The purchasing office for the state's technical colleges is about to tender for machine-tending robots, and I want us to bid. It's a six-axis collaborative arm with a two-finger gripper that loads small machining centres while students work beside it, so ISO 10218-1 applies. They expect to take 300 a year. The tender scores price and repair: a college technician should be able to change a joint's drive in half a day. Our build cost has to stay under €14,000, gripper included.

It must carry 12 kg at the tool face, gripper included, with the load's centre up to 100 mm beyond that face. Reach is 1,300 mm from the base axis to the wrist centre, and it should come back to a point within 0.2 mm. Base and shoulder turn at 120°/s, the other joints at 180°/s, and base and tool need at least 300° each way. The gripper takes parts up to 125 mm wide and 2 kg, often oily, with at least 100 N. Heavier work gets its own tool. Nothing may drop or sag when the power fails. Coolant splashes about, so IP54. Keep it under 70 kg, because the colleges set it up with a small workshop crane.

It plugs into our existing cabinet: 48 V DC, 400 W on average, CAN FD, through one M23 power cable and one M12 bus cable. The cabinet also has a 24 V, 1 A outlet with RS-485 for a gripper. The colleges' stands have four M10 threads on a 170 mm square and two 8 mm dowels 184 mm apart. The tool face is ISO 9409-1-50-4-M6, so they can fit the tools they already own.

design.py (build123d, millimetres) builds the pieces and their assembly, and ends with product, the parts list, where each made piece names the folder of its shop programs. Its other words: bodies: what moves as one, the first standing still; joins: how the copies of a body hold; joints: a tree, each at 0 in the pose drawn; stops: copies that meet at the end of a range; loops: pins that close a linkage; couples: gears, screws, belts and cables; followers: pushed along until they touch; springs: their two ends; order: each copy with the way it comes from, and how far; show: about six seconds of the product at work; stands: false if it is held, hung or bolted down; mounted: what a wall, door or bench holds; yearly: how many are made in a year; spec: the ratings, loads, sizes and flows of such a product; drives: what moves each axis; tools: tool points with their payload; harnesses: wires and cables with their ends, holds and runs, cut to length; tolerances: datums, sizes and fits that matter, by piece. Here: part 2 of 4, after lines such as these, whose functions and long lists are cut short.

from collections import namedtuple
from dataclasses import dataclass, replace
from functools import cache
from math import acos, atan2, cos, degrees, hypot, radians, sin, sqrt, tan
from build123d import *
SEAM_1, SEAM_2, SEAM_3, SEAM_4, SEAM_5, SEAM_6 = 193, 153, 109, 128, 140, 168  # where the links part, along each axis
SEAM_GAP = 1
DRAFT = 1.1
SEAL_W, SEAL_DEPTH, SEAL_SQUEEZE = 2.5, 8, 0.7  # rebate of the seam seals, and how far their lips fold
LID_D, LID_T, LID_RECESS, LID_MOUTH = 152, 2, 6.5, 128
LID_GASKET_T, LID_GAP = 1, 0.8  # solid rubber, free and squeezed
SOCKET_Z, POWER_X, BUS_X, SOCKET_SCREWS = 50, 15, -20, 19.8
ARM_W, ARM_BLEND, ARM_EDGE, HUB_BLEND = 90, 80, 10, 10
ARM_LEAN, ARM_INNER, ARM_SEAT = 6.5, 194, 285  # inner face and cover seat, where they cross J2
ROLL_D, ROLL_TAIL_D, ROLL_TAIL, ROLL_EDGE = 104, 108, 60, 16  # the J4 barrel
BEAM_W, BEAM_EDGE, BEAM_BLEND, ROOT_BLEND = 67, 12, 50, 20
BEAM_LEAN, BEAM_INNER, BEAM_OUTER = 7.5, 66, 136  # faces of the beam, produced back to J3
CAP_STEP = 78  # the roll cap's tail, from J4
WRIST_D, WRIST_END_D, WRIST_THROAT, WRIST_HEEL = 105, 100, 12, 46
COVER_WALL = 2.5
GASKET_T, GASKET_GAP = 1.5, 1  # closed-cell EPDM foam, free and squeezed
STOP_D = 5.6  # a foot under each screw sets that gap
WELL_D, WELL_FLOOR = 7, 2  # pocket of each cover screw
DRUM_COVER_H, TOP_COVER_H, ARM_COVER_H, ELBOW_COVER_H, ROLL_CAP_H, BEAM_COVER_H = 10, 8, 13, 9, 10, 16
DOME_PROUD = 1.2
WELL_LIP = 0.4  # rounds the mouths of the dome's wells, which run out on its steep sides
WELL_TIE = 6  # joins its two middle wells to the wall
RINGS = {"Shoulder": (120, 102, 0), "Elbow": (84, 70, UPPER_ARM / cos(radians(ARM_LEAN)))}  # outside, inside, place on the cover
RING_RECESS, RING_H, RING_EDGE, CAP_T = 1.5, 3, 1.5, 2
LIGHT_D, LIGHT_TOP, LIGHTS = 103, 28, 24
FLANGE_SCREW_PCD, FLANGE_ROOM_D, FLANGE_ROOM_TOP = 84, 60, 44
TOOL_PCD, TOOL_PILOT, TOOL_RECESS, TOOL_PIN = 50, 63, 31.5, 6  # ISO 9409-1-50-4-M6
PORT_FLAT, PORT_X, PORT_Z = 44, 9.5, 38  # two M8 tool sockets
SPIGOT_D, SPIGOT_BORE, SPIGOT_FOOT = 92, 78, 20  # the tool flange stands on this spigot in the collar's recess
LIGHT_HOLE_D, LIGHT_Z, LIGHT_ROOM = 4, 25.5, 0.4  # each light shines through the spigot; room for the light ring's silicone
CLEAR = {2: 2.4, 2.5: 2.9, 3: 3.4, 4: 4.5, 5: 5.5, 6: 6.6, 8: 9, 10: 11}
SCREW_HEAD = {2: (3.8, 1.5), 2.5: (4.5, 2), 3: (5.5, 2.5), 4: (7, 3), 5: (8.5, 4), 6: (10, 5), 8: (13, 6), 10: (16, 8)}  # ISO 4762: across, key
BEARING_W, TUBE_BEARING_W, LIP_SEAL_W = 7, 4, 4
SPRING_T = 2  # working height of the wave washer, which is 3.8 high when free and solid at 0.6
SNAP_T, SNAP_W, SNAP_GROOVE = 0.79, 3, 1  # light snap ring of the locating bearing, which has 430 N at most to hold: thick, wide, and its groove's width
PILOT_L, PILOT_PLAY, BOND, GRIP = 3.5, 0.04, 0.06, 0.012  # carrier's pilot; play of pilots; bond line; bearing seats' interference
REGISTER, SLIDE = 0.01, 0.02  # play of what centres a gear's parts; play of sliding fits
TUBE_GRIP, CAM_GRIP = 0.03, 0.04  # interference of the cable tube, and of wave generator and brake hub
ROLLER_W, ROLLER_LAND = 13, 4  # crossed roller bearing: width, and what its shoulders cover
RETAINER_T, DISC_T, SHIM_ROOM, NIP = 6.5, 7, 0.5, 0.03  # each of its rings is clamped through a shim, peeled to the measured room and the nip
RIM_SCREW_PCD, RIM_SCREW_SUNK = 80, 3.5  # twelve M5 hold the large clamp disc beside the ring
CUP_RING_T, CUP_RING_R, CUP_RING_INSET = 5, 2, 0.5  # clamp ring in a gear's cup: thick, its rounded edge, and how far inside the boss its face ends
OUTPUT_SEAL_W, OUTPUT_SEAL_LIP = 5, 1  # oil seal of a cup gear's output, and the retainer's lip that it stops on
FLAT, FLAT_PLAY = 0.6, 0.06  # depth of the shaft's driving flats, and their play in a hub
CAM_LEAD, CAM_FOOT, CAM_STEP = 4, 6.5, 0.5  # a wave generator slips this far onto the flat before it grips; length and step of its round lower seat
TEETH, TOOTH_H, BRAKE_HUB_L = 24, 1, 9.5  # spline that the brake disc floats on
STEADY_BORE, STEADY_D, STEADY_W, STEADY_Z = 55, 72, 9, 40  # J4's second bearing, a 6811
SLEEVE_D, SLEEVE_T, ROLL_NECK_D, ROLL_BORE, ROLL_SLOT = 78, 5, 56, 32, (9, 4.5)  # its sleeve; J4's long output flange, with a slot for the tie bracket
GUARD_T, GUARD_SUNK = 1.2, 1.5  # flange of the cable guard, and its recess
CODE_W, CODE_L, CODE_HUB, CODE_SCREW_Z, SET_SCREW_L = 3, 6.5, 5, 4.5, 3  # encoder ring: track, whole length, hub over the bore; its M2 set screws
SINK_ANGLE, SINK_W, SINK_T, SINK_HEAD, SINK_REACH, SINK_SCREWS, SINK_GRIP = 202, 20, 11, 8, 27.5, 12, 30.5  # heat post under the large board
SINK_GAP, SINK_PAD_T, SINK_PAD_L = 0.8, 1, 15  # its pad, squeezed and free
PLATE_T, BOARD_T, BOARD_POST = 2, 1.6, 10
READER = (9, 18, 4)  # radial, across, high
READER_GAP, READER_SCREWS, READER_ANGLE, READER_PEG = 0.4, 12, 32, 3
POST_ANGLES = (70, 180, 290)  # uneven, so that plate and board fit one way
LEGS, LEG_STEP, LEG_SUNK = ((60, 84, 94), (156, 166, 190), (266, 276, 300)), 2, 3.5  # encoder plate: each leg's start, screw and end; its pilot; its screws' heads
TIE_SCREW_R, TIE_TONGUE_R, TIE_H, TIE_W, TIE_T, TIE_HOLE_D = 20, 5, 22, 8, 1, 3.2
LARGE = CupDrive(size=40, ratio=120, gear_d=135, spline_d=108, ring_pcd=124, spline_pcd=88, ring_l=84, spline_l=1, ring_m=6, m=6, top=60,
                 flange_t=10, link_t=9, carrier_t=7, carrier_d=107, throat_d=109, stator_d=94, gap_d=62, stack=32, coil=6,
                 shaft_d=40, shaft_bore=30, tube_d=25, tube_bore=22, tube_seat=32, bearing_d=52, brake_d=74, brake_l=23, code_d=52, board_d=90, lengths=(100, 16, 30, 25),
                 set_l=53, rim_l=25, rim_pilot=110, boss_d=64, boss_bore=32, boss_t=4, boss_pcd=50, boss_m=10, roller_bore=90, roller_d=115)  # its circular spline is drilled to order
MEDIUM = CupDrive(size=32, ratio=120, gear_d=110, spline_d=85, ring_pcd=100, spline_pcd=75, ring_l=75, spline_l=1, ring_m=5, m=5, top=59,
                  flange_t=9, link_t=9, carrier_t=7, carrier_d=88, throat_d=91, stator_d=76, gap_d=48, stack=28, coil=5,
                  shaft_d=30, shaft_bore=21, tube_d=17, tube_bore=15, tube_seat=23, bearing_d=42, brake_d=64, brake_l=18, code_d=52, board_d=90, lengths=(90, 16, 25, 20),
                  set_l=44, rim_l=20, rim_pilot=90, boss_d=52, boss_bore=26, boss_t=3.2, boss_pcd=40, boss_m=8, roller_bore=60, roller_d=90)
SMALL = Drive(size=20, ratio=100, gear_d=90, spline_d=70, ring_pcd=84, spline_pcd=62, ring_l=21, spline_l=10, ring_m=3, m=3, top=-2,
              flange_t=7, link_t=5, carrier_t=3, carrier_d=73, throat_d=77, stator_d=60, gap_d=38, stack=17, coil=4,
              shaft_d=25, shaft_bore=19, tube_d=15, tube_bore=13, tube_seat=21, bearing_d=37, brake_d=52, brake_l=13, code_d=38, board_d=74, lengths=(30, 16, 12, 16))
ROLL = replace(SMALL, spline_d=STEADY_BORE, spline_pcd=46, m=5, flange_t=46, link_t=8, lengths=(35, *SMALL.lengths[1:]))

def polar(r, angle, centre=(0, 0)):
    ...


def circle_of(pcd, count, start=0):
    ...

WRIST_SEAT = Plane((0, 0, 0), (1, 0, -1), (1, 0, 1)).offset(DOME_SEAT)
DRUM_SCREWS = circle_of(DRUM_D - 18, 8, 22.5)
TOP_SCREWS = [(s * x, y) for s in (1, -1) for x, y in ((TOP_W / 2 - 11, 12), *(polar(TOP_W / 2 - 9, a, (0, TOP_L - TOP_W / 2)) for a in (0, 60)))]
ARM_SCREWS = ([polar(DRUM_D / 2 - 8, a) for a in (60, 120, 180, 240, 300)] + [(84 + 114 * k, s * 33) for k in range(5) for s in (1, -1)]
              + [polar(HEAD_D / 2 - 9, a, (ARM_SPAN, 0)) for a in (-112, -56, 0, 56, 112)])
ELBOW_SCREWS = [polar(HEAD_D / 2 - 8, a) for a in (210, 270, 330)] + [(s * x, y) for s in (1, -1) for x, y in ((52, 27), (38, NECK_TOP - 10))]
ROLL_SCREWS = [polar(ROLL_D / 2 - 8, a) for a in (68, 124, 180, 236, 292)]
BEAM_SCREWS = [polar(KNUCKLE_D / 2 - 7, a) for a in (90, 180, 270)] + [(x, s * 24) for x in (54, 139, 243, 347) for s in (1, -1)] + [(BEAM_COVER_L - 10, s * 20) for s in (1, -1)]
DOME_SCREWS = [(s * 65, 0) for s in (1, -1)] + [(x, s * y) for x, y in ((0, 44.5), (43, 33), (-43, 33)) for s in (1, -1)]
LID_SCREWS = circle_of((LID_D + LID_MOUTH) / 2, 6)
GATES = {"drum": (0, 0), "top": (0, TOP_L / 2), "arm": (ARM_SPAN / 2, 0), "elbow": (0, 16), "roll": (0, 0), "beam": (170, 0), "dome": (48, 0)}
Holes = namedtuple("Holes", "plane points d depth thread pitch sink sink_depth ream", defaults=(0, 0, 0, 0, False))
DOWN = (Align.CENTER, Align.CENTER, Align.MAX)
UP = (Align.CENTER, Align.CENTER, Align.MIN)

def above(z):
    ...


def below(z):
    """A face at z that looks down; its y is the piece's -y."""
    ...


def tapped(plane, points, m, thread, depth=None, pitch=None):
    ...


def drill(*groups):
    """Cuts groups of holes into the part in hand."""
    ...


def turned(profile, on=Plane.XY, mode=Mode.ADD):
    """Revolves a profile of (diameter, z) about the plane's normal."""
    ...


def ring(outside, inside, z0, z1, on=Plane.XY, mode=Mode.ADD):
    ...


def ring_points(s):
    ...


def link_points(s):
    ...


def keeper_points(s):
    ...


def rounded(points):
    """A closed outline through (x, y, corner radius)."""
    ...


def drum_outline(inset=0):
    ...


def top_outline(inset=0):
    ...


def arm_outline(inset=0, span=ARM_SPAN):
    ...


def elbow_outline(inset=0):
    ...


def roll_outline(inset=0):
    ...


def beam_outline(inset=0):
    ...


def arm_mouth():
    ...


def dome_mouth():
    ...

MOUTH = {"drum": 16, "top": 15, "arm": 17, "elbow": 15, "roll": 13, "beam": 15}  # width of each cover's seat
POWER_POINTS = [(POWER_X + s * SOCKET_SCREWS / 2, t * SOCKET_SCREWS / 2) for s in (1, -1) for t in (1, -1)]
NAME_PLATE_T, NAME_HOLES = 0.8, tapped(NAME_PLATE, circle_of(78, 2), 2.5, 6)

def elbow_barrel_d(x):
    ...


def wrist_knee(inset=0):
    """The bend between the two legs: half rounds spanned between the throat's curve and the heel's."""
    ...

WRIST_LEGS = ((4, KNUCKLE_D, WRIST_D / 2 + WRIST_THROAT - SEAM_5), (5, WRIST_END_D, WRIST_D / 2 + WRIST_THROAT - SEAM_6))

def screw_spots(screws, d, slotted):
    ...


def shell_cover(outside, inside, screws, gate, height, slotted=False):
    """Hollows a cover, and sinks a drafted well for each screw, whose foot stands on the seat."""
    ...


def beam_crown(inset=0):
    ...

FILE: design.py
def make_forearm_cover():
    with BuildPart() as cover:
        shell_cover(beam_crown(), beam_crown(COVER_WALL), BEAM_SCREWS, GATES["beam"], BEAM_COVER_H, slotted=True)
    return cover.part


def dome_crown(inset=0):
    with BuildPart() as body:
        add(wrist_knee(inset - DOME_PROUD).moved(WRIST_SEAT.offset(GASKET_GAP).location.inverse()))
        split(bisect_by=Plane.XY, keep=Keep.TOP)
    return body.part


def make_wrist_dome():
    with BuildPart() as room:
        add(dome_crown(COVER_WALL))
        with BuildSketch(), Locations(*(Location((x, y), degrees(atan2(y, x))) for x, y in DOME_SCREWS if x == 0)):
            Rectangle(WELL_D, WELL_TIE, align=(Align.MIN, Align.CENTER))
        extrude(amount=WRIST_D / 4, taper=-DRAFT, mode=Mode.SUBTRACT)
    with BuildPart() as dome:
        shell_cover(dome_crown(), room.part, DOME_SCREWS, GATES["dome"], WRIST_D / 2)
        skin = dome.faces().sort_by(SortBy.AREA)[-2:]
        fillet([e for e in dome.faces().filter_by(GeomType.CONE).edges() if e in skin.edges()], WELL_LIP)
    return dome.part


# ================================================================ cartridges: made pieces
# A turned piece is given by four runs of (diameter, z): outside and bore, each as seen from the top and from the bottom.
Turning = namedtuple("Turning", "top_outside top_bore bottom_outside bottom_bore")


def lathe_part(t):
    points = t.top_outside + t.bottom_outside[::-1] + t.bottom_bore + t.top_bore[::-1]
    turned([p for p, q in zip(points, points[1:] + points[:1]) if p != q])


def nose(d, z, way, c=0.5):
    """A chamfered outside corner; way is -1 if the metal lies below z."""
    return [(d - 2 * c, z), (d, z + way * c)]


def mouth(d, z, way, c=0.5):
    """The chamfered mouth of a bore."""
    return [(d + 2 * c, z), (d, z + way * c)]


def mirrored(points):
    """The same places, for a plane that looks down."""
    return [(x, -y) for x, y in points]


ORING_CORD, ORING_GROOVE = 1.5, (2, 1.15)  # groove: wide, deep
THIN_CORD, THIN_GROOVE = 1, (1.35, 0.75)  # the same where a pilot and a bolt circle leave little room between them
KEEPER_SUNK, RIM_PILOT_L, TUBE_LEAD = 3.5, 3, 0.4


def carrier_turning(s):
    """Its pilot centres it in the gear. Pilot and the seat of the locating bearing are cut in one chucking."""
    pilot, rim, top, lip = s.register - REGISTER, s.gear_d - 0.3, s.bottom + PILOT_L, s.bearing_d - 4
    return Turning(nose(pilot, top, -1, 0.4) + [(pilot, s.bottom)] + nose(rim, s.bottom, -1, 0.3) + [(rim, s.seat)],
                   mouth(s.bearing_d, top, -1) + [(s.bearing_d, s.shoulder), (lip, s.shoulder)],
                   nose(s.carrier_d, s.carrier_end, 1, 0.3) + [(s.carrier_d, s.seat), (rim, s.seat)],
                   mouth(s.stator_d + BOND, s.carrier_end, 1, 0.3) + [(s.stator_d + BOND, s.stack_top), (s.stator_d - 1.5, s.stack_top), (s.stator_d - 1.5, s.wall), (lip, s.wall), (lip, s.shoulder)])


def oring_z(s):
    return s.bottom + 0.6 + ORING_GROOVE[0] / 2


def face_groove(s):
    """Inside and outside of the O-ring's groove under a cup gear's circular spline."""
    return s.register + 3, s.register + 3 + 2 * ORING_GROOVE[0]


def cut_groove(d, z):
    """An O-ring's groove round a spigot."""
    wide, deep = ORING_GROOVE
    ring(d, d - 2 * deep, z - wide / 2, z + wide / 2, mode=Mode.SUBTRACT)


def gear_keeper_points(s):
    return circle_of(s.ring_pcd, 2, 90)


def shield_points(s):
    return circle_of(s.shield_pcd, 4, 45)


def carrier_holes(s):
    keepers = (Holes(below(s.seat), gear_keeper_points(s), CLEAR[3], s.carrier_t, sink=6, sink_depth=KEEPER_SUNK) if s.cup
               else tapped(above(s.bottom), gear_keeper_points(s), 3, s.carrier_t, s.carrier_t))
    return [Holes(above(s.bottom), ring_points(s), CLEAR[s.ring_m], s.carrier_t), keepers, tapped(below(s.carrier_end), shield_points(s), 3, 7)]


def motor_carrier(s):
    with BuildPart() as carrier:
        lathe_part(carrier_turning(s))
        ring(s.snap_d, 0, s.front_bearing, s.front_bearing + SNAP_GROOVE, mode=Mode.SUBTRACT)
        if s.cup:
            ring(*face_groove(s)[::-1], s.bottom - ORING_GROOVE[1], s.bottom, mode=Mode.SUBTRACT)
        else:
            cut_groove(s.spline_d, oring_z(s))
        drill(*carrier_holes(s))
    return carrier.part


def shaft_seats(s):
    """What is ground, as (diameter, from, to): the wave generator's lead and two seats, front bearing, rear bearing, brake hub, encoder ring."""
    lead, step, heel = s.cam_top - CAM_LEAD, s.front_bearing - 0.4, s.rear_bearing - BEARING_W + 0.4  # the hubs stop on the bearings' rings, not on step and heel
    return [(s.stub_d - SLIDE, lead, s.cam_top), (s.stub_d + CAM_GRIP, s.cam_knee, lead), (s.stub_d + CAM_STEP + CAM_GRIP, step, s.cam_knee),
            (s.shaft_d + GRIP, s.shoulder, step), (s.shaft_d + GRIP, heel, s.rear_bearing), (s.stub_d + CAM_GRIP, s.brake_hub, heel), (s.stub_d - SLIDE, s.plate, s.brake_hub)]


def shaft_turning(s, grinding=0):
    """Its ends are bored for the seal and the bearing of the cable tube."""
    (stub, lead, _), (cam, _, _), (foot, step, _), (seat, _, _), (_, heel, _), *_ = ((d + grinding, *z) for d, *z in shaft_seats(s))
    stub, edge = cam if grinding else stub, 0.5 + grinding / 2  # only the wheel tells the sliding fits from the press fits
    rotor, collar, seal, bearing = s.shaft_d + 3, s.shaft_d + 6, s.cam_top - s.tube_seal_w, s.plate + TUBE_BEARING_W
    return Turning(nose(stub, s.cam_top, -1, edge) + [(stub, lead), (cam, lead), (cam, s.cam_knee), (foot, s.cam_knee - 0.5), (foot, step)]
                   + [(seat, step - 0.5), (seat, s.shoulder), (rotor, s.shoulder), (rotor, s.wall - 1), (collar, s.wall - 2.5), (collar, s.stack_top)],
                   mouth(s.tube_seat, s.cam_top, -1, 0.3) + [(s.tube_seat, seal), (s.shaft_bore, seal)],
                   nose(stub, s.plate, 1, edge) + [(stub, s.brake_hub), (cam, s.brake_hub), (cam, heel), (seat, heel + 0.5), (seat, s.rear_bearing)]
                   + nose(rotor, s.rear_bearing, 1, 0.3) + [(rotor, s.stack_top), (collar, s.stack_top)],
                   mouth(s.tube_seat - GRIP, s.plate, 1, 0.3) + [(s.tube_seat - GRIP, bearing), (s.shaft_bore, bearing)])


def add_land(s, z0, z1):
    """The land in a hub that bears on the shaft's flat, with a lead-in at each end."""
    face, root = s.stub_d / 2 - FLAT + FLAT_PLAY, s.stub_d / 2 + 0.1
    extrude(Plane.XZ * rounded([(root, z0, 0), (root, z1, 0), (face, z1 - 1, 0), (face, z0 + 1, 0)]), s.stub_d / 5, both=True)


def shaft_flats(s):
    return (s.cam_knee + 0.5, s.cam_top), (s.plate, s.brake_hub + BRAKE_HUB_L)


def rotor_shaft(s):
    with BuildPart() as shaft:
        lathe_part(shaft_turning(s))
        for z0, z1 in shaft_flats(s):
            with Locations((s.stub_d / 2 - FLAT, 0, z0)):
                Box(2 * FLAT, s.stub_d / 2, z1 - z0, align=(Align.MIN, Align.CENTER, Align.MIN), mode=Mode.SUBTRACT)
    return shaft.part


def shield_turning(s):
    """One pilot centres it in the carrier; another, under the brake, centres the encoder plate."""
    pilot, floor, lip, pad = s.stator_d + BOND - SLIDE, s.rear_bearing - BEARING_W - SPRING_T, s.bearing_d - 6, s.leg_bore - SLIDE
    return Turning(nose(pilot, s.rear_bearing, -1, 0.4) + [(pilot, s.carrier_end)] + nose(s.carrier_d, s.carrier_end, -1, 0.3) + [(s.carrier_d, s.leg_foot)],
                   mouth(s.bearing_d, s.rear_bearing, -1) + [(s.bearing_d, floor), (lip, floor), (lip, s.back)],
                   nose(pad, s.back, 1, 0.3) + [(pad, s.leg_foot), (s.carrier_d, s.leg_foot)], [])


def post_points(s):
    return [polar(s.post_pcd / 2, a) for a in POST_ANGLES]


def leg_points(s):
    return [polar(s.plate_d / 2 - 4, screw) for _, screw, _ in LEGS]


def brake_points(s):
    return circle_of(s.brake_pcd, 3, 90)


def lead_notch(s):
    """Where the stator's leads pass the end shield."""
    return rounded([(s.lead_r - 3, -8, 3.5), (s.carrier_d, -8, 0), (s.carrier_d, 8, 0), (s.lead_r - 3, 8, 3.5)])


def shield_holes(s):
    rim, whole = s.carrier_end - s.leg_foot, s.rear_bearing - s.leg_foot
    sink = [polar(hypot(x, y), SINK_ANGLE + degrees(atan2(y, x))) for x, y in sink_points(s)] * s.cup
    return [Holes(below(s.leg_foot), shield_points(s), CLEAR[3], rim), tapped(below(s.leg_foot), mirrored(leg_points(s) + sink), 3, whole, whole),
            tapped(below(s.back), mirrored(brake_points(s)), 3, whole + LEG_STEP, whole + LEG_STEP)]


def end_shield(s):
    with BuildPart() as shield:
        lathe_part(shield_turning(s))
        extrude(above(s.back) * lead_notch(s), s.rear_bearing - s.back, mode=Mode.SUBTRACT)
        drill(*shield_holes(s))
    return shield.part


def tube_bores(s):
    """An output flange's bore from the top, for the cable guard, and from the bottom, for the tube."""
    floor = s.face - GUARD_SUNK
    return ([(s.tube_d + 0.5, s.face), (s.tube_d + 0.5, floor), (s.tube_bore, floor)],
            mouth(s.tube_d, s.hub_end, 1) + [(s.tube_d, s.tube_top), (s.tube_bore, s.tube_top), (s.tube_bore, floor)])


def hub_outside(s):
    """A cup gear's output flange has a hub, which reaches through oil seal and crossed roller bearing into the cup's boss."""
    pilot, seat, land = s.boss_bore - REGISTER, s.roller_bore + GRIP, s.roller_bore + 2 * ROLLER_LAND
    return nose(pilot, s.hub_end, 1, 0.4) + [(pilot, s.hub_face)] + nose(seat, s.hub_face, 1, 0.3) + [(seat, s.roller_top), (land - 1, s.roller_top), (land, s.roller_top + 1.5), (land, s.spline_top)]


def output_turning(s):
    rim, pilot, (top_bore, bottom_bore) = s.spline_d - s.play, s.flex_d + 4 - REGISTER, tube_bores(s)
    under = hub_outside(s) if s.cup else nose(pilot, s.hub_end, 1, 0.4) + [(pilot, s.spline_top)]
    return Turning(nose(rim, s.face, -1), top_bore, under + [(rim, s.spline_top), (rim, s.face - 0.5)], bottom_bore)


def boss_points(s):
    return circle_of(s.boss_pcd, 8, 22.5)


def rim_screw_points(s):
    return circle_of(RIM_SCREW_PCD, 12) if s is LARGE else []


def bracket_z(s):
    return s.face - ROLL_SLOT[1] * (s is ROLL)


def output_holes(s):
    """Link screws, dowel and the tie bracket's screw; then what is drilled from the gear's side."""
    threads = (s.flange_t, s.flange_t) if s is MEDIUM else (s.lengths[1] - s.link_t + 2,)  # through, or blind
    bolts = Holes(above(s.face), link_points(s) + keeper_points(s), CLEAR[s.m], s.flange_t) if s is SMALL else tapped(above(s.face), link_points(s), s.m, *threads)
    holes = [bolts, Holes(above(s.face), [(s.spline_pcd / 2, 0)], s.m, s.pin_depth, ream=True), tapped(above(bracket_z(s)), [(-TIE_SCREW_R, 0)], 3, 6)]
    if s.cup:
        holes.append(tapped(below(s.hub_face), boss_points(s), s.boss_m, 1.7 * s.boss_m))
    if s is LARGE:
        holes.append(tapped(below(s.hub_face), rim_screw_points(s), 5, 10))
    if s is ROLL:
        holes.append(Holes(below(s.spline_top), spline_holes(SMALL).points, CLEAR[SMALL.m], SMALL.flange_t))
    return holes


def output_flange(s):
    with BuildPart() as flange:
        lathe_part(output_turning(s))
        drill(*output_holes(s))
    return flange.part


def roll_turning():
    """J4's output flange: the small one, with a neck that carries the second bearing and the forearm."""
    small, pilot, seat, seat_top = output_turning(SMALL), ROLL.spline_d - ROLL.play, STEADY_BORE + GRIP, STEADY_Z + STEADY_W
    return small._replace(top_outside=nose(pilot, ROLL.face, -1) + [(pilot, seat_top + 0.5), (seat, seat_top), (seat, STEADY_Z), (ROLL_NECK_D, STEADY_Z), (ROLL_NECK_D, SMALL.face)] + small.top_outside,
                          top_bore=mouth(ROLL_BORE, ROLL.face, -1) + [(ROLL_BORE, SMALL.face)] + small.top_bore)


def make_roll_output_flange():
    with BuildPart() as flange:
        lathe_part(roll_turning())
        with Locations((0, 0, ROLL.face)):
            Box(STEADY_BORE, *ROLL_SLOT, align=(Align.MAX, Align.CENTER, Align.MAX), mode=Mode.SUBTRACT)
        drill(*output_holes(ROLL))
    return flange.part


SLEEVE_SEAT, SLEEVE_TOP = SMALL.top + SLEEVE_T, STEADY_Z + STEADY_W
ROLL_SLEEVE = Turning(nose(SLEEVE_D, SLEEVE_TOP, -1) + [(SLEEVE_D, SLEEVE_SEAT), (SMALL.gear_d - 0.3, SLEEVE_SEAT)],
                      mouth(STEADY_D, SLEEVE_TOP, -1, 0.3) + [(STEADY_D, STEADY_Z - 1)],
                      nose(SMALL.gear_d - 0.3, SMALL.top, 1, 0.3) + [(SMALL.gear_d - 0.3, SLEEVE_SEAT)],
                      [(STEADY_D + 1, SMALL.top), (STEADY_D + 1, STEADY_Z - 3), (STEADY_D, STEADY_Z - 1)])
SLEEVE_HOLES = Holes(below(SMALL.top), ring_points(SMALL), CLEAR[SMALL.ring_m], SLEEVE_T)


def make_roll_sleeve():
    """Stands on J4's gear, under its screws. It has no pilot: it centres itself on the second bearing before they are tightened, and the outer ring floats in it."""
    with BuildPart() as sleeve:
        lathe_part(ROLL_SLEEVE)
        drill(SLEEVE_HOLES)
    return sleeve.part


def housing_turning(s):
    """Stands on the circular spline round the cup, with an O-ring in the mouth of its pilot, and holds the crossed roller bearing."""
    out, pilot, room, land, step = s.gear_d - 0.3, s.rim_pilot + REGISTER, s.flex_d + 5, s.roller_d - 2 * ROLLER_LAND, s.rim_top + RIM_PILOT_L + 0.5
    recess, floor = s.rim_pilot + 2 * THIN_GROOVE[0], s.rim_top + THIN_GROOVE[1]
    ledge = [(room, s.boss_top), (land, s.boss_top)] if land < room else []
    return Turning([], [(s.roller_d + 0.7, s.housing_top), (s.roller_d, s.housing_top - 0.8), (s.roller_d, s.roller), (land, s.roller)],
                   nose(out, s.rim_top, 1) + [(out, s.housing_top)],
                   [(recess, s.rim_top), (recess, floor), *mouth(pilot, floor, 1, 0.3), (pilot, step), (room, step), *ledge, (land, s.roller)])


def retainer_points(s):
    return circle_of(s.ring_pcd, 3)


def housing_holes(s):
    return [Holes(above(s.housing_top), ring_points(s), CLEAR[s.ring_m], s.housing_top - s.rim_top), tapped(above(s.housing_top), retainer_points(s), 3, 7.5),
            tapped(below(s.rim_top), gear_keeper_points(s), 3, 8)]


def gear_housing(s):
    with BuildPart() as housing:
        lathe_part(housing_turning(s))
        drill(*housing_holes(s))
    return housing.part


def retainer_turning(s):
    """Its spigot centres it in the housing's bore, and is cut in one chucking with the seat of the oil seal."""
    out, spigot, bore, lip = s.gear_d - 0.3, s.roller_d - PILOT_PLAY, output_seal(s)[1], s.top - OUTPUT_SEAL_LIP
    return Turning([], [], nose(spigot, s.retainer_foot, 1, 0.3) + [(spigot, s.housing_top)] + nose(out, s.housing_top, 1, 0.3) + [(out, s.top)],
                   mouth(bore, s.retainer_foot, 1) + [(bore, lip), (bore - 4, lip), (bore - 4, s.top)])


def retainer_oring_z(s):
    return s.retainer_foot + 1 + ORING_GROOVE[0] / 2


def retainer_holes(s):
    return [Holes(above(s.top), ring_points(s), CLEAR[s.ring_m], RETAINER_T), Holes(above(s.top), retainer_points(s), CLEAR[3], RETAINER_T)]


def bearing_retainer(s):
    """Holds down the crossed roller bearing's outer ring, under the heads of the gear screws, and closes the grease room."""
    with BuildPart() as retainer:
        lathe_part(retainer_turning(s))
        cut_groove(s.roller_d, retainer_oring_z(s))
        drill(*retainer_holes(s))
    return retainer.part


def disc_turning(s):
    out, bore = s.roller_bore + 2 * ROLLER_LAND, s.boss_bore + 0.1
    return Turning(nose(out, s.hub_face, -1, 0.3) + [(out, s.boss_top)], mouth(bore, s.hub_face, -1) + [(bore, s.boss_top)], [], [])


def disc_holes(s):
    rim = [Holes(below(s.boss_top), rim_screw_points(s), CLEAR[5], DISC_T, sink=9.5, sink_depth=RIM_SCREW_SUNK)] if s is LARGE else []
    return [Holes(below(s.boss_top), boss_points(s), CLEAR[s.boss_m], DISC_T), *rim]


def clamp_disc(s):
    """Holds the inner ring on its hub, under the cup's boss."""
    with BuildPart() as disc:
        lathe_part(disc_turning(s))
        drill(*disc_holes(s))
    return disc.part


def cup_ring_holes(s):
    return Holes(above(CUP_RING_T), boss_points(s), CLEAR[s.boss_m], CUP_RING_T)


def cup_clamp_ring(s):
    """Lies on the boss inside the cup of a size 40 or 32 gear set, under the screws' heads. Its rounded edge leaves the diaphragm free to flex."""
    with BuildPart() as clamp:
        turned([*nose(s.cup_ring_d, 0, 1, 0.3), (s.cup_ring_d, CUP_RING_T), *mouth(s.boss_bore, CUP_RING_T, -1), (s.boss_bore, 0)])
        fillet(clamp.faces().sort_by(Axis.Z)[-1].outer_wire().edges(), CUP_RING_R)
        drill(cup_ring_holes(s))
    return clamp.part


def tube_seats(s):
    """It is ground all along: for encoder ring, bearing and seal, and for its press fit in the output flange."""
    return [(s.tube_d, s.tube_end, s.hub_end), (s.tube_d + TUBE_GRIP, s.hub_end, s.tube_top)]


def cable_tube(s):
    (run, low, step), (seat, _, top) = tube_seats(s)
    with BuildPart() as tube:
        turned([(s.tube_bore, low), *nose(run, low, 1, TUBE_LEAD), (run, step), (seat, step), *nose(seat, top, -1, TUBE_LEAD)[::-1], (s.tube_bore, top)])
    return tube.part


def sink_side(s):
    """A heat post seen from its side: x from the joint's axis, y from the end shield. Its head reaches in over the encoder plate."""
    inner, top = s.brake_d / 2 + 1, s.leg_foot - s.board - SINK_GAP
    return rounded([(inner, 0, 0), (inner + SINK_T, 0, 0), (inner + SINK_T, top, 0), (SINK_REACH, top, 0), (SINK_REACH, top - SINK_HEAD, 0), (inner, top - SINK_HEAD, 3.2)])


def sink_points(s):
    """Clear of the edge of the end shield's pilot."""
    return [(s.brake_d / 2 + (6.5 if s is LARGE else 8), side * SINK_SCREWS / 2) for side in (1, -1)]


def sink_holes(s):
    top = s.leg_foot - s.board - SINK_GAP
    return Holes(Plane((0, top, 0), (1, 0, 0), (0, 1, 0)), sink_points(s), CLEAR[3], top, sink=6, sink_depth=top - SINK_GRIP)


def heat_post(s):
    """Carries the bridge's heat from the board to the end shield, and so to the casting."""
    with BuildPart() as post:
        extrude(sink_side(s), SINK_W / 2, both=True)
        drill(sink_holes(s))
    return post.part


def reader_place(s, side):
    """The motor's reader (side 1) lies on the plate's front, the output's (side -1) on its back."""
    return Rot(0, 0, side * READER_ANGLE) * Pos(s.code_d / 2 + READER_GAP + READER[0] / 2, 0, s.plate - PLATE_T * (side < 0)) * Rot(0 if side > 0 else 180, 0, 0)


def plate_holes(s):
    """For the screws through the legs, the board's spacers, and the readers' screws and pegs."""
    back = below(s.plate - PLATE_T)
    under_readers = lambda *across: mirrored([tuple((reader_place(s, side) * Pos(0, y)).position)[:2] for side in (1, -1) for y in across])
    return [Holes(back, mirrored(leg_points(s)), CLEAR[3], s.leg_foot - s.plate + PLATE_T, sink=6, sink_depth=LEG_SUNK), tapped(back, mirrored(post_points(s)), 3, 7),
            tapped(back, under_readers(READER_SCREWS / 2, -READER_SCREWS / 2), 2, PLATE_T, PLATE_T), Holes(back, under_readers(0), READER_PEG, PLATE_T, ream=True)]


def edge_notch(s, floor, wide):
    """A notch in the edge of encoder plate or drive board, at +x."""
    return rounded([(floor, -wide / 2, 2), (s.plate_d / 2 + 4, -wide / 2, 0), (s.plate_d / 2 + 4, wide / 2, 0), (floor, wide / 2, 2)])


def plate_turning(s):
    """The encoder plate is turned as a cup, which goes over the brake onto the end shield's pilot."""
    back, hole = s.plate - PLATE_T, s.code_d + 1
    return Turning(nose(s.plate_d, s.leg_foot, -1, 0.3) + [(s.plate_d, back)], mouth(s.leg_bore, s.leg_foot, -1, 0.3) + [(s.leg_bore, s.plate), (hole, s.plate), (hole, back)], [], [])


def plate_notches(s):
    """For the leads, and for the heat post."""
    post = [Rot(0, 0, SINK_ANGLE) * edge_notch(s, s.brake_d / 2 - 1, SINK_W + 1)] if s.cup else []
    return [edge_notch(s, s.code_d / 2 + 5, 14), *post]


def plate_windows(s):
    """What is milled from the cup's wall, to leave three legs."""
    with BuildSketch() as windows:
        for (_, _, start), (end, _, _) in zip(LEGS, LEGS[1:] + LEGS[:1]):
            middle = start + (end - start) % 360 / 2
            Polygon((0, 0), *(polar(2 * s.plate_d, angle) for angle in (start, middle, end)), align=None)
        if s.cup:
            with Locations(Rot(0, 0, SINK_ANGLE)):
                Rectangle(s.plate_d, SINK_W + 1, align=(Align.MIN, Align.CENTER))
        Circle(s.plate_d / 2 + 9, mode=Mode.INTERSECT)
        Circle(s.leg_bore / 2 - 9, mode=Mode.SUBTRACT)
    return windows.sketch


def encoder_plate(s):
    with BuildPart() as plate:
        lathe_part(plate_turning(s))
        extrude(above(s.plate) * plate_windows(s), s.leg_foot - s.plate, mode=Mode.SUBTRACT)
        for notch in plate_notches(s):
            extrude(above(s.plate) * notch, -PLATE_T, mode=Mode.SUBTRACT)
        drill(*plate_holes(s))
    return plate.part


def board_outline(s):
    with BuildSketch() as outline:
        Circle(s.board_d / 2)
        Circle(10, mode=Mode.SUBTRACT)
        add(edge_notch(s, s.code_d / 2 + 7, 16), mode=Mode.SUBTRACT)
        with Locations(*post_points(s)):
            Circle(1.6, mode=Mode.SUBTRACT)
    return outline.sketch


def board_plugs(s):
    """Middles of the sockets: power in and on, bus in and on, motor, brake, motor encoder, output encoder."""
    if s.cup:
        return {"J1": (-18.5, -12), "J2": (-19, -23), "J3": (-33, -10), "J4": (-31, 10), "J5": (-3, 31.25), "J6": (23, 0), "J7": (28, -12.5), "J8": (28, 12.5)}
    return {"J1": (-16, -12), "J2": (-15.5, -21.5), "J3": (-28, -10), "J4": (-27, 10), "J5": (-1, 29.6), "J6": (19, 0), "J7": (24, -12.5), "J8": (24, 12.5)}


def power_pins(s):
    """The nets of the sockets for power in and on, from pin 1. The fused rail feeds the thinner wires of the wrist, from J3's board."""
    if s.cup:
        return {"J1": "GND GND GND +48V_SAFE +48V +48V +48V +48V_AUX", "J2": "GND GND GND +48V_SAFE +48V_FUSED +48V +48V +48V +48V_AUX +48V_FUSED"}
    return {"J1": "GND +48V +48V_SAFE GND +48V +48V_AUX", "J2": "GND +48V +48V_SAFE GND +48V +48V_AUX"}


def socket_pegs(s):
    """Holes for the pegs of the two Micro-Fit sockets, and of the Mega-Fit."""
    pegs = {"J1": (7.5, 2.44, 1.02), "J2": (9, -2.44, 1.02), "J5": (10.87, 3.175, 3)} if s.cup else {"J1": (6, 2.44, 1.02), "J2": (6, -2.44, 1.02)}
    return [Holes(above(BOARD_T), [(board_plugs(s)[ref][0] + side * x, board_plugs(s)[ref][1] + y) for side in (1, -1)], d, BOARD_T) for ref, (x, y, d) in pegs.items()]


def drive_board(s):
    with BuildPart() as board:
        extrude(board_outline(s), BOARD_T)
        drill(Holes(above(BOARD_T), [(-TIE_SCREW_R, 0)], TIE_HOLE_D, BOARD_T), *socket_pegs(s))
    return board.part


def make_large_motor_carrier(): return motor_carrier(LARGE)
def make_medium_motor_carrier(): return motor_carrier(MEDIUM)
def make_small_motor_carrier(): return motor_carrier(SMALL)
def make_large_rotor_shaft(): return rotor_shaft(LARGE)

def make_medium_rotor_shaft(): return rotor_shaft(MEDIUM)
def make_small_rotor_shaft(): return rotor_shaft(SMALL)
def make_large_end_shield(): return end_shield(LARGE)
def make_medium_end_shield(): return end_shield(MEDIUM)
def make_small_end_shield(): return end_shield(SMALL)
def make_large_output_flange(): return output_flange(LARGE)
def make_medium_output_flange(): return output_flange(MEDIUM)
def make_small_output_flange(): return output_flange(SMALL)
def make_large_gear_housing(): return gear_housing(LARGE)
def make_medium_gear_housing(): return gear_housing(MEDIUM)
def make_large_bearing_retainer(): return bearing_retainer(LARGE)
def make_medium_bearing_retainer(): return bearing_retainer(MEDIUM)
def make_large_clamp_disc(): return clamp_disc(LARGE)
def make_medium_clamp_disc(): return clamp_disc(MEDIUM)
def make_large_cup_clamp_ring(): return cup_clamp_ring(LARGE)
def make_medium_cup_clamp_ring(): return cup_clamp_ring(MEDIUM)
def make_large_cable_tube(): return cable_tube(LARGE)
def make_medium_cable_tube(): return cable_tube(MEDIUM)
def make_small_cable_tube(): return cable_tube(SMALL)
def make_large_heat_post(): return heat_post(LARGE)
def make_medium_heat_post(): return heat_post(MEDIUM)
def make_large_encoder_plate(): return encoder_plate(LARGE)
def make_medium_encoder_plate(): return encoder_plate(MEDIUM)
def make_small_encoder_plate(): return encoder_plate(SMALL)
def make_large_drive_board(): return drive_board(LARGE)
def make_small_drive_board(): return drive_board(SMALL)


TIE_REACH = TIE_SCREW_R - TIE_TONGUE_R  # from the screw to the tongue's face
TIE_WAIST_Z, TIE_WAIST_H, TIE_WAIST = TIE_H - 5, 4, 1.5


def make_tie_bracket():
    """A bent tongue that the harness is tied to. Its origin is its screw hole; the tongue stands at +x."""
    with BuildPart() as bracket:
        side = rounded([(-TIE_W / 2, 0, 0), (TIE_REACH, 0, 2 * TIE_T), (TIE_REACH, TIE_H, 0), (TIE_REACH - TIE_T, TIE_H, 0), (TIE_REACH - TIE_T, TIE_T, TIE_T), (-TIE_W / 2, TIE_T, 0)])
        extrude(Plane.XZ * side, TIE_W / 2, both=True)
        with Locations(*[(TIE_REACH, y * TIE_W / 2, TIE_WAIST_Z) for y in (1, -1)]):
            Box(4 * TIE_T, 2 * TIE_WAIST, TIE_WAIST_H, mode=Mode.SUBTRACT)
        drill(Holes(above(TIE_T), [(0, 0)], CLEAR[3], TIE_T))
    return bracket.part


# ================================================================ cartridges: bought pieces
@cache
def plain_ring(outside, inside, z0, z1):
    with BuildPart() as part:
        ring(outside, inside, z0, z1)
    return part.part


def gear_ring(s):
    """A hat gear's fixed part: the crossed roller bearing's outer ring with the hat-shaped flexspline."""
    hat, lip = s.bottom + PILOT_L + 0.3, s.cam_top
    with BuildPart() as part:
        turned([(s.gear_d - PILOT_PLAY, s.bottom), (s.gear_d - PILOT_PLAY, s.top), (s.spline_d + 0.06, s.top), *race(s, 0.06), (s.spline_d + 0.06, hat + 0.6), (s.flex_d, hat + 0.6),
                (s.flex_d, lip), (s.flex_d - 1.2, lip), (s.flex_d - 1.2, hat), (s.spline_d, hat), (s.spline_d, s.bottom)])
        drill(Holes(above(s.top), ring_points(s), CLEAR[s.ring_m], s.ring_l),
              Holes(above(s.top), gear_keeper_points(s), 3.2, s.ring_l, sink=5.7, sink_depth=s.top - gear_keeper(s)[0]))
    return part.part


def gear_keeper(s):
    """Head level and length of the two screws that hold gear and carrier together until they are fitted."""
    length = 5 * ((s.ring_l + s.carrier_t - 1) // 5)
    return s.seat + 0.7 + length, length


def race(s, play):
    """The vee of the crossed rollers, from the top down."""
    middle = s.top - 8
    return [(s.spline_d + play, middle + 4), (s.spline_d + 8 + play, middle), (s.spline_d + play, middle - 4)]


def spline_holes(s):
    return tapped(above(s.spline_top), link_points(s) + keeper_points(s), s.m, 2 * s.m + 1)


def gear_spline(s):
    """A hat gear's output: the circular spline on the bearing's inner ring, with a recess for an O-ring."""
    low, teeth, pilot = s.bottom + PILOT_L + 2, s.flex_d + 0.1, s.flex_d + 4
    recess, floor = pilot + 2 * THIN_GROOVE[0], s.spline_top - THIN_GROOVE[1]
    with BuildPart() as part:
        turned([(s.spline_d, s.spline_top), *race(s, 0), (s.spline_d, low), (teeth + 5, low), (teeth + 5, s.cam_bottom), (teeth, s.cam_bottom),
                (teeth, s.cam_top), (pilot, s.cam_top), (pilot, floor), (recess, floor), (recess, s.spline_top)])
        drill(spline_holes(s))
    return part.part


def cup_rim(s):
    """A cup gear's circular spline."""
    out, top, teeth, floor = s.gear_d - PILOT_PLAY, s.rim_top + RIM_PILOT_L, s.flex_d + 0.1, s.bottom + PILOT_L + 0.5
    with BuildPart() as part:
        turned([(out, s.bottom), (out, s.rim_top), (s.rim_pilot, s.rim_top), (s.rim_pilot, top), (teeth, top), (teeth, floor), (s.register, floor), (s.register, s.bottom)])
        drill(Holes(above(s.rim_top), ring_points(s), CLEAR[s.ring_m], s.rim_l), Holes(above(s.rim_top), gear_keeper_points(s), CLEAR[3], s.rim_l))
    return part.part


def flex_cup(s):
    floor, bore = s.cup_floor, s.flex_d - 1.2
    with BuildPart() as part:
        turned([(s.flex_d, s.cam_bottom), (s.flex_d, floor + 1.1), (s.boss_d, floor + 1.1), (s.boss_d, s.boss_top), (s.boss_bore, s.boss_top), (s.boss_bore, floor),
                (s.boss_d, floor), (s.boss_d, floor + 0.5), (bore, floor + 0.5), (bore, s.cam_bottom)])
        drill(Holes(above(s.boss_top), boss_points(s), CLEAR[s.boss_m], s.boss_t))
    return part.part


def roller_ring(s, d):
    """The inner or the outer ring of a crossed roller bearing, by its seat's diameter."""
    pitch, middle = (s.roller_bore + s.roller_d) / 2 - 3 + 0.06 * (d > s.roller_bore), ROLLER_W / 2
    with BuildPart() as part:
        turned([(d, 0), (pitch, 0), (pitch, middle - 3), (pitch + 6, middle), (pitch, middle + 3), (pitch, ROLLER_W), (d, ROLLER_W)])
    return part.part


def roller_shim(s, outer):
    inside = s.roller_d - 2 * ROLLER_LAND if outer else s.roller_bore + 0.2
    return plain_ring(inside + 2 * ROLLER_LAND - 0.2, inside, 0, SHIM_ROOM + NIP)


def wave_generator(s):
    """Its ground hub carries the lip seal and clamps the locating bearing; two holes take a puller. Its bore is stepped, so that the flat is engaged before either seat grips."""
    rim, low, foot, knee = s.flex_d - 1.3, s.cam_bottom + 0.5, s.stub_d + CAM_STEP, s.cam_knee + 0.5
    with BuildPart() as part:
        turned([(s.stub_d, knee + 0.5), (foot, knee), (foot, s.front_bearing), *nose(s.cam_hub, s.front_bearing, 1), (s.cam_hub, low), (rim, low), (rim, s.cam_top), (s.stub_d, s.cam_top)])
        add_land(s, knee + 0.5, s.cam_top)
        drill(Holes(above(s.cam_top), circle_of(s.shaft_d + 8, 2, 90), 2.5, 6))
    return part.part


def stator(s):
    """Laminations between two potted winding heads."""
    top, low, head, bore = s.stack_top, s.stack_top - s.stack, s.stator_d - 2, s.gap_d + 0.5
    with BuildPart() as part:
        turned([(s.stator_d, low), (s.stator_d, top), (head, top), (head, top + s.coil - 1), (head - 2, top + s.coil), (bore + 5, top + s.coil), (bore + 2, top), (bore, top),
                (bore, low), (bore + 2, low), (bore + 5, s.coil_end), (head, s.coil_end), (head, low)])
    return part.part


def rotor(s):
    return plain_ring(s.gap_d - 0.5, s.shaft_d + 3 + BOND, s.stack_top - s.stack, s.stack_top)


def bearing_inner(bore, outside, width):
    with BuildPart() as part:
        land, ball, edge = bore + 0.32 * (outside - bore), (outside - bore) / 4, 0.3 * width
        turned([(bore, 0), (land, 0), (land, edge), (land + ball, width / 2), (land, width - edge), (land, width), (bore, width)])
    return part.part


def bearing_outer(bore, outside, width):
    """With its two seals, which lie a little below the ring's faces."""
    with BuildPart() as part:
        land, ball, edge, rim = bore + 0.32 * (outside - bore) + 0.06, (outside - bore) / 4, 0.3 * width, outside - (outside - bore) / 3
        turned([(outside, 0), (rim, 0), (rim, 0.3), (land, 0.3), (land, edge), (land + ball, width / 2), (land, width - edge),
                (land, width - 0.3), (rim, width - 0.3), (rim, width), (outside, width)])
    return part.part


def motor_bearing(s): return s.shaft_d, s.bearing_d, BEARING_W
def tube_bearing(s): return s.tube_d, s.tube_seat, TUBE_BEARING_W
def gear_seal(s): return s.cam_hub, s.bearing_d, LIP_SEAL_W
def tube_seal(s): return s.tube_d, s.tube_seat, s.tube_seal_w
def output_seal(s): return s.roller_bore + 2 * ROLLER_LAND, s.roller_d - 2 * ROLLER_LAND, OUTPUT_SEAL_W


def snap_ring(s):
    with BuildPart() as part:
        ring(s.snap_d, s.snap_d - 2 * SNAP_W, 0, SNAP_T)
        Box(s.snap_d, s.bearing_d / 4, 2 * SNAP_T, align=(Align.MIN, Align.CENTER, Align.CENTER), mode=Mode.SUBTRACT)
    return part.part


def wave_washer(s):
    return plain_ring(s.bearing_d - 0.4, s.bearing_d - 5, 0, SPRING_T)


def code_ring(s, seat, angles):
    """A magnetic track on a steel hub, which is tapped for set screws."""
    with BuildPart() as part:
        turned([(seat, 0), (s.code_d, 0), (s.code_d, CODE_W), (seat + CODE_HUB, CODE_W), (seat + CODE_HUB, CODE_L), (seat, CODE_L)])
        drill(*(Holes(code_screw(angle, (seat + CODE_HUB) / 2), [(0, 0)], 2, CODE_HUB) for angle in angles))
    return part.part


def code_screw(angle, r):
    return Plane((*polar(r, angle), CODE_SCREW_Z), (0, 0, 1), (*polar(1, angle), 0))


MOTOR_SCREWS, OUTPUT_SCREWS = (0,), (0, 90)  # one on the shaft's flat; two on the tube


def lip_seal(shaft, outside, width):
    """Its open side, toward +z, faces the grease."""
    with BuildPart() as part:
        out = outside + 0.1
        turned([(out, 0), (out, width), (out - 2, width), (out - 2, 1), (shaft + 3, 1), (shaft + 2, width - 0.5), (shaft - 0.2, width - 1), (shaft + 1.5, 0)])
    return part.part


def o_rings(s):
    """One closes each static joint of the grease room: (bore, cord, z)."""
    deep = ORING_GROOVE[1]
    if s.cup:
        return {"carrier": (face_groove(s)[0], ORING_CORD, s.bottom - deep / 2), "housing": (s.rim_pilot, THIN_CORD, s.rim_top + THIN_GROOVE[1] / 2),
                "retainer": (s.roller_d - 2 * deep, ORING_CORD, retainer_oring_z(s))}
    return {"carrier": (s.spline_d - 2 * deep, ORING_CORD, oring_z(s)), "flange": (s.flex_d + 4, THIN_CORD, s.spline_top - THIN_GROOVE[1] / 2)}


def o_ring(s, joint):
    bore, cord, _ = o_rings(s)[joint]
    with BuildPart() as part:
        Torus((bore + cord) / 2, cord / 2)
    return part.part


def seam_seal(s):
    """Sits in the housing's rebate; its long lip leans outward, and runs on the face of the next link."""
    out, tip = s.gear_d + 2 * SEAL_W, SEAM_GAP + SEAL_SQUEEZE
    with BuildPart() as part:
        turned([(out + 0.1, -SEAL_DEPTH), (out + 0.1, -1.6), (out - 2, -1.6), (out + 1.8, tip), (out - 0.2, tip), (out - 4.6, -1.6), (out - 4.6, -SEAL_DEPTH)])
    return part.part


def brake_grip(s):
    return s.lengths[3] - 6


def brake_body(s):
    """Mounting plate, armature and magnet, with the room for the disc between them."""
    room, bore = s.brake_pcd - 5, s.shaft_d + 6
    with BuildPart() as part:
        turned([(s.brake_d, 0), (s.brake_d, -s.brake_l), (bore, -s.brake_l), (bore, -4.1), (room, -4.1), (room, -1.9), (bore, -1.9), (bore, 0)], above(s.back))
        drill(Holes(below(s.back - s.brake_l), mirrored(brake_points(s)), CLEAR[3], s.brake_l, sink=6, sink_depth=s.brake_l - brake_grip(s)))
    return part.part


def brake_spline(s, play=0):
    """Straight-sided teeth."""
    root = s.shaft_d + 3
    with BuildSketch() as spline:
        Circle(root / 2 + play)
        with PolarLocations(root / 2, TEETH):
            Rectangle(2 * (TOOTH_H + play), 2 * TOOTH_H + play)
    return spline.sketch


def brake_hub(s):
    """It finds the shaft's flat on the sliding fit behind its seat, and is then pressed up to the rear bearing."""
    top = s.brake_hub + BRAKE_HUB_L
    with BuildPart() as part:
        extrude(above(s.brake_hub) * brake_spline(s), s.back - s.brake_hub - 0.5)
        ring(s.shaft_d + 3, 0, s.brake_hub, top)
        turned([(0, s.brake_hub), *nose(s.shaft_d + 5.2, s.brake_hub, 1), (s.shaft_d + 5.2, top), (0, top)], mode=Mode.INTERSECT)
        turned([(0, top), *mouth(s.stub_d, top, -1, 0.3), (s.stub_d, s.brake_hub), (0, s.brake_hub)], mode=Mode.SUBTRACT)
        add_land(s, s.brake_hub, top - 0.5)
    return part.part


def brake_disc(s):
    with BuildPart() as part:
        with BuildSketch(above(s.back - 4)):
            Circle(s.brake_pcd / 2 - 3)
            add(brake_spline(s, 2 * SLIDE), mode=Mode.SUBTRACT)
        extrude(amount=2)
    return part.part


@cache
def encoder_reader():
    with BuildPart() as part:
        Box(*READER, align=UP)
        chamfer(part.edges().filter_by(Axis.Z).group_by(Axis.X)[0], 3)
        Cylinder((READER_PEG - SLIDE) / 2, PLATE_T - 0.2, align=DOWN)
        drill(Holes(above(READER[2]), [(0, y * READER_SCREWS / 2) for y in (1, -1)], 2.2, READER[2]))
    return part.part


def thermal_pad():
    with BuildPart() as pad:
        Box(SINK_PAD_L, SINK_W, SINK_PAD_T, align=(Align.MIN, Align.CENTER, Align.MIN))
    return pad.part


def cable_guard(s):
    """A flanged bush in the tube's mouth; its flange stands on z = 0."""
    bore = s.tube_bore - 1.6
    with BuildPart() as part:
        turned([(s.tube_bore + 0.04, -6), (s.tube_bore + 0.04, 0), (s.tube_d, 0), (s.tube_d, GUARD_T), (bore + 2, GUARD_T), (bore, 0), (bore, -6)])
    return part.part


# ================================================================ fasteners
@cache
def cap_screw(m, length):
    """ISO 4762."""
    head, key = SCREW_HEAD[m]
    with BuildPart() as screw:
        turned([(0, -length), (m, -length), (m, 0), (head, 0), (head, m), (0, m)])
        with BuildSketch(above(m)):
            RegularPolygon(key / 2, 6, major_radius=False)
        extrude(amount=-0.55 * m, mode=Mode.SUBTRACT)
    return screw.part


def button_screw():
    """ISO 7380 M2.5 x 5."""
    with BuildPart() as screw:
        with BuildSketch(Plane.XZ):
            with BuildLine():
                Polyline((1, 1.4), (0, 1.4), (0, -5), (1.25, -5), (1.25, 0), (2.35, 0), (2.35, 0.3))
                RadiusArc((2.35, 0.3), (1, 1.4), -2.6)
            make_face()
        revolve()
        with BuildSketch(above(1.4)):
            RegularPolygon(0.75, 6, major_radius=False)
        extrude(amount=-1, mode=Mode.SUBTRACT)
    return screw.part


@cache
def set_screw():
    """ISO 4026 M2; its origin is its top."""
    with BuildPart() as screw:
        turned([(0, -SET_SCREW_L), *nose(2, -SET_SCREW_L, 1, 0.25), (2, 0), (0, 0)])
        with BuildSketch():
            RegularPolygon(0.45, 6, major_radius=False)
        extrude(amount=-1.2, mode=Mode.SUBTRACT)
    return screw.part


@cache
def hex_post(length):
    """An M3 male-female spacer, standing on z = 0 with its stud down."""
    with BuildPart() as post:
        with BuildSketch():
            RegularPolygon(2.5, 6, major_radius=False)
        extrude(amount=length)
        Cylinder(1.5, 6, align=DOWN)
        drill(tapped(above(length), [(0, 0)], 3, 7, 7))
    return post.part


@cache
def hex_nut():
    """ISO 4032 M3."""
    with BuildPart() as nut:
        with BuildSketch():
            RegularPolygon(2.75, 6, major_radius=False)
            Circle(1.5, mode=Mode.SUBTRACT)
        extrude(amount=2.4)
    return nut.part


# ================================================================ gaskets, lid, plates, rings and clips
def gasket(outside, opening, screws, slotted=False, hole=STOP_D + 0.4, thickness=GASKET_T):
    with BuildPart() as sheet:
        with BuildSketch():
            add(outside)
            add(opening, mode=Mode.SUBTRACT)
            add(screw_spots(screws, hole, slotted), mode=Mode.SUBTRACT)
        extrude(amount=thickness, dir=(0, 0, 1))
    return sheet.part


def make_drum_gasket(): return gasket(drum_outline(0.5), drum_outline(MOUTH["drum"]), DRUM_SCREWS)
def make_shoulder_gasket(): return gasket(top_outline(0.5), top_outline(MOUTH["top"] + 2), TOP_SCREWS)
def make_upper_arm_gasket(): return gasket(arm_outline(0.5), arm_mouth(), ARM_SCREWS, slotted=True)
def make_elbow_gasket(): return gasket(elbow_outline(0.5), elbow_outline(MOUTH["elbow"]), ELBOW_SCREWS)
def make_forearm_gasket(): return gasket(beam_outline(0.5), beam_outline(MOUTH["beam"]), BEAM_SCREWS, slotted=True)
def make_roll_gasket(): return gasket(split(roll_outline(0.5), Plane.YZ.offset(CAP_STEP - 1), Keep.BOTTOM), Circle(ROLL_D / 2 - MOUTH["roll"]), ROLL_SCREWS)
def make_wrist_gasket(): return gasket(dome_crown(DOME_PROUD).faces().sort_by(Axis.Z)[0], dome_mouth(), DOME_SCREWS)
def make_base_gasket(): return gasket(Circle(LID_D / 2), Circle(LID_MOUTH / 2), LID_SCREWS, hole=CLEAR[3], thickness=LID_GASKET_T)


def make_base_lid():
    with BuildPart() as lid:
        Cylinder(LID_D / 2, LID_T, align=UP)
        drill(Holes(above(LID_T), LID_SCREWS, CLEAR[3], LID_T))
    return lid.part


def make_name_plate():
    with BuildPart() as plate:
        extrude(rounded([(-54, -8, 1), (54, -8, 1), (42, 8, 2), (-42, 8, 2)]), NAME_PLATE_T)
        drill(Holes(above(NAME_PLATE_T), NAME_HOLES.points, CLEAR[2.5], NAME_PLATE_T))
    return plate.part


def trim_ring(name):
    outside, inside, _ = RINGS[name]
    with BuildPart() as part:
        revolve(Plane.XZ * rounded([(inside / 2, 0, 0), (outside / 2, 0, 0), (outside / 2, RING_H, RING_EDGE), (inside / 2, RING_H, RING_EDGE)]), Axis.Z)
    return part.part


def round_cap(name):
    with BuildPart() as cap:
        Cylinder(RINGS[name][1] / 2 - 0.2, CAP_T, align=UP)
    return cap.part


def make_shoulder_ring(): return trim_ring("Shoulder")
def make_elbow_ring(): return trim_ring("Elbow")
def make_shoulder_cap(): return round_cap("Shoulder")
def make_elbow_cap(): return round_cap("Elbow")


Clip = namedtuple("Clip", "bore reach t width")
CLIPS = {"upper arm": Clip(5, 10, 2.4, 9), "forearm": Clip(3.5, 9, 2.4, 9), "flange": Clip(2.4, 7, 1.2, 6)}
FLANGE_CLIP_TURN = 30


def clip_eye(clip):
    return clip.reach, 0, (clip.bore + clip.t) / 2


def cable_clip(clip):
    """A nylon P-clip; its origin is its screw hole."""
    with BuildPart() as part:
        with BuildSketch(Plane.XZ):
            with Locations((clip.reach, 0)):
                Rectangle(clip.reach + clip.width / 2, clip.t, align=(Align.MAX, Align.MIN))
            with Locations(clip_eye(clip)[::2]):
                Circle(clip_eye(clip)[2])
                Circle(clip.bore / 2, mode=Mode.SUBTRACT)
        extrude(amount=clip.width / 2, both=True)
        drill(Holes(above(clip.t), [(0, 0)], CLEAR[3], clip.t))
    return part.part


STRAP_W, STRAP_T, LEAD_D, COUPLER_D = 4.8, 1.3, 4.2, 10
WRIST_STRAP_Z, BEAM_STRAP_X, ARM_STRAP_X = -143, 302, 449
ELBOW_STRAP_X, ELBOW_EYE_ANGLE = 104, 100  # beside the J3 seam, between the loops of J4 and J3
WRIST_STRAP_D = WRIST_END_D + (WRIST_D - WRIST_END_D) * (SEAM_6 + WRIST_STRAP_Z + STRAP_W / 2) / -WRIST_LEGS[1][2]
BEAM_DEPTH = (BEAM_OUTER - BEAM_COVER_H - BEAM_INNER) * cos(radians(BEAM_LEAN))
ARM_DEPTH = (ARM_SEAT - ARM_INNER) * cos(radians(ARM_LEAN))
EYE_OUT, EYE_ANGLE = STRAP_T + LEAD_D / 2 + 0.2, 135
WRIST_EYE = Plane((*polar(WRIST_STRAP_D / 2 + EYE_OUT, EYE_ANGLE), 0), z_dir=(*polar(1, EYE_ANGLE + 90), 0.4))
BEAM_EYE = Plane((-21, -BEAM_DEPTH - EYE_OUT, 0), z_dir=(-1, 0, 2))
ELBOW_STRAP_D = elbow_barrel_d(ELBOW_STRAP_X - STRAP_W / 2)
ELBOW_EYE = Plane((*polar(ELBOW_STRAP_D / 2 + EYE_OUT, ELBOW_EYE_ANGLE), 0), z_dir=(*polar(1, ELBOW_EYE_ANGLE - 90), 1.5))
ARM_EYE = Plane((-ARM_W / 2 - EYE_OUT, -20, 0))
COUPLER_PLACE = Plane((-BEAM_W / 2 - STRAP_T - COUPLER_D / 2 - 0.2, 6, 0), z_dir=(0, 1, 0))


def cable_strap(section, lock, way, tail, *turns):
    """A long cable tie round a link, with a turn round each thing that it holds; its tail stands out from the lock."""
    with BuildSketch() as band:
        add(offset(section, STRAP_T, mode=Mode.PRIVATE))
        with Locations(Location(lock, way)):
            Rectangle(6.5, 6, align=(Align.MIN, Align.CENTER))
            Rectangle(tail, STRAP_T, align=(Align.MIN, Align.CENTER))
        add(section, mode=Mode.SUBTRACT)
    with BuildPart() as strap:
        extrude(band.sketch, STRAP_W / 2, both=True)
        for d, place in turns:
            ring(d + 2 * STRAP_T, d, -STRAP_W / 2, STRAP_W / 2, place)
    return strap.part


def link_section(width, back, front):
    return rounded([(-width / 2, -back, 9), (width / 2, -back, 9), (width / 2, front, 11), (-width / 2, front, 11)])


def wrist_strap():
    return cable_strap(Circle(WRIST_STRAP_D / 2), polar(WRIST_STRAP_D / 2, -90), -55, 38, (LEAD_D, WRIST_EYE))


def forearm_strap():
    return cable_strap(link_section(BEAM_W, BEAM_DEPTH, BEAM_COVER_H), (-20, BEAM_COVER_H - 0.5), 100, 65, (LEAD_D, BEAM_EYE), (COUPLER_D, COUPLER_PLACE))


def elbow_strap():
    return cable_strap(Circle(ELBOW_STRAP_D / 2), polar(ELBOW_STRAP_D / 2, -90), -90, 8, (LEAD_D, ELBOW_EYE))


def upper_arm_strap():
    return cable_strap(link_section(ARM_W, ARM_DEPTH, GASKET_GAP + ARM_COVER_H), (33, 1 - ARM_DEPTH), -35, 90, (LEAD_D, ARM_EYE))


COUPLER_ENDS = (-6, 50)


def cable_coupler():
    """The M12 plug of the gripper's lead, screwed into the coupling of the cable from the cabinet; it is tied to the forearm."""
    near, far = COUPLER_ENDS
    with BuildPart() as coupler:
        turned([(0, near), (COUPLER_D, near), (COUPLER_D, 14), (13, 14), (13, 30), (11, 32), (11, 38), (7.2, 40), (7.2, far), (0, far)])
        with BuildSketch(above(8)):
            RegularPolygon(7, 6, major_radius=False)
        extrude(amount=6)
    return coupler.part


@cache
def dowel(d, length):
    """ISO 2338, m6."""
    with BuildPart() as pin:
        turned([(0, 0), *nose(d + 0.01, 0, 1, 0.4), *nose(d + 0.01, length, -1, 0.4)[::-1], (0, length)])
    return pin.part


# ================================================================ round connectors: the panel's face is z = 0
def power_socket():
    with BuildPart() as socket:
        with BuildSketch():
            RectangleRounded(26, 26, 3)
        extrude(amount=3)
        turned([(0, -14), (19.6, -14), (19.6, 0), (21, 0), (21, 9), (23, 9), (23, 20), (18, 20), (18, 8), (0, 8)])
        drill(Holes(above(3), [(x - POWER_X, y) for x, y in POWER_POINTS], 2.7, 3))
    return socket.part


def round_socket(shank, sunk, across, collar, thread, length):
    with BuildPart() as socket:
        with BuildSketch():
            RegularPolygon(across / 2, 6, major_radius=False)
        extrude(amount=collar)
        turned([(0, -sunk), (shank, -sunk), (shank, 0), (thread, 0.5), (thread, length), (thread - 2.5, length), (thread - 2.5, collar + 1), (0, collar + 1)])
    return socket.part


def round_plug(thread, start, socket_end, d, end, cable):
    """Coupling nut, body and gland, screwed on its socket."""
    nut, gland = start + 0.75 * d, end - 0.55 * d
    with BuildPart() as plug:
        turned([(0, socket_end), (thread, socket_end), (thread, start), (d, start), (d, nut), (d - 4, nut), (d - 4, nut + 2), (d - 2, nut + 2), (d - 2, gland), (cable + 4, gland), (cable + 3, end), (0, end)])
        with BuildSketch(above(gland)):
            RegularPolygon(d / 2 - 1, 6)
        extrude(amount=0.35 * d)
    return plug.part


POWER_PLUG_END, BUS_PLUG_END, POWER_CABLE_D, BUS_CABLE_D = 78, 58, 12, 6


def bus_socket(): return round_socket(16, 10, 19, 4, 12, 15)
def tool_socket(): return round_socket(8, 8, 10, 2.5, 8, 9)
def power_plug(): return round_plug(23, 10, 20, 28, POWER_PLUG_END, POWER_CABLE_D)
def bus_plug(): return round_plug(12, 7, 15, 18, BUS_PLUG_END, BUS_CABLE_D)


def port_cap():
    with BuildPart() as cap:
        turned([(0, 9), (8, 9), (8, 4), (11, 4), (11, 10), (9.5, 11), (0, 11)])
    return cap.part


# ================================================================ flange
FLANGE_POINTS = circle_of(FLANGE_SCREW_PCD, 8, 22.5)
FLANGE_PIN, FLANGE_PIN_L, FLANGE_PIN_SUNK, FLANGE_PIN_AT = 3, 10, 6, polar(FLANGE_SCREW_PCD / 2, 180 / LIGHTS)  # the dowel stands between two lights
LIGHT_BOARD_POINTS = [polar(33.5, a) for a in (97.5, 217.5, 322.5)]
LIGHT_BOARD_D, LIGHT_BORE = SPIGOT_BORE - 1, SPIGOT_D + LIGHT_ROOM
PORT_FACE = Plane((0, -PORT_FLAT, PORT_Z), (1, 0, 0), (0, -1, 0))
PORT_POINTS = [(PORT_X, 0), (-PORT_X, 0)]
PORT_PLUGS = [(PORT_X, 8), (-PORT_X, 8)]  # on the light board
PORT_FLAT_START = LIGHT_TOP + 2
TOOL_POINTS, TOOL_PIN_AT = circle_of(TOOL_PCD, 4, 45), (0, -TOOL_PCD / 2)
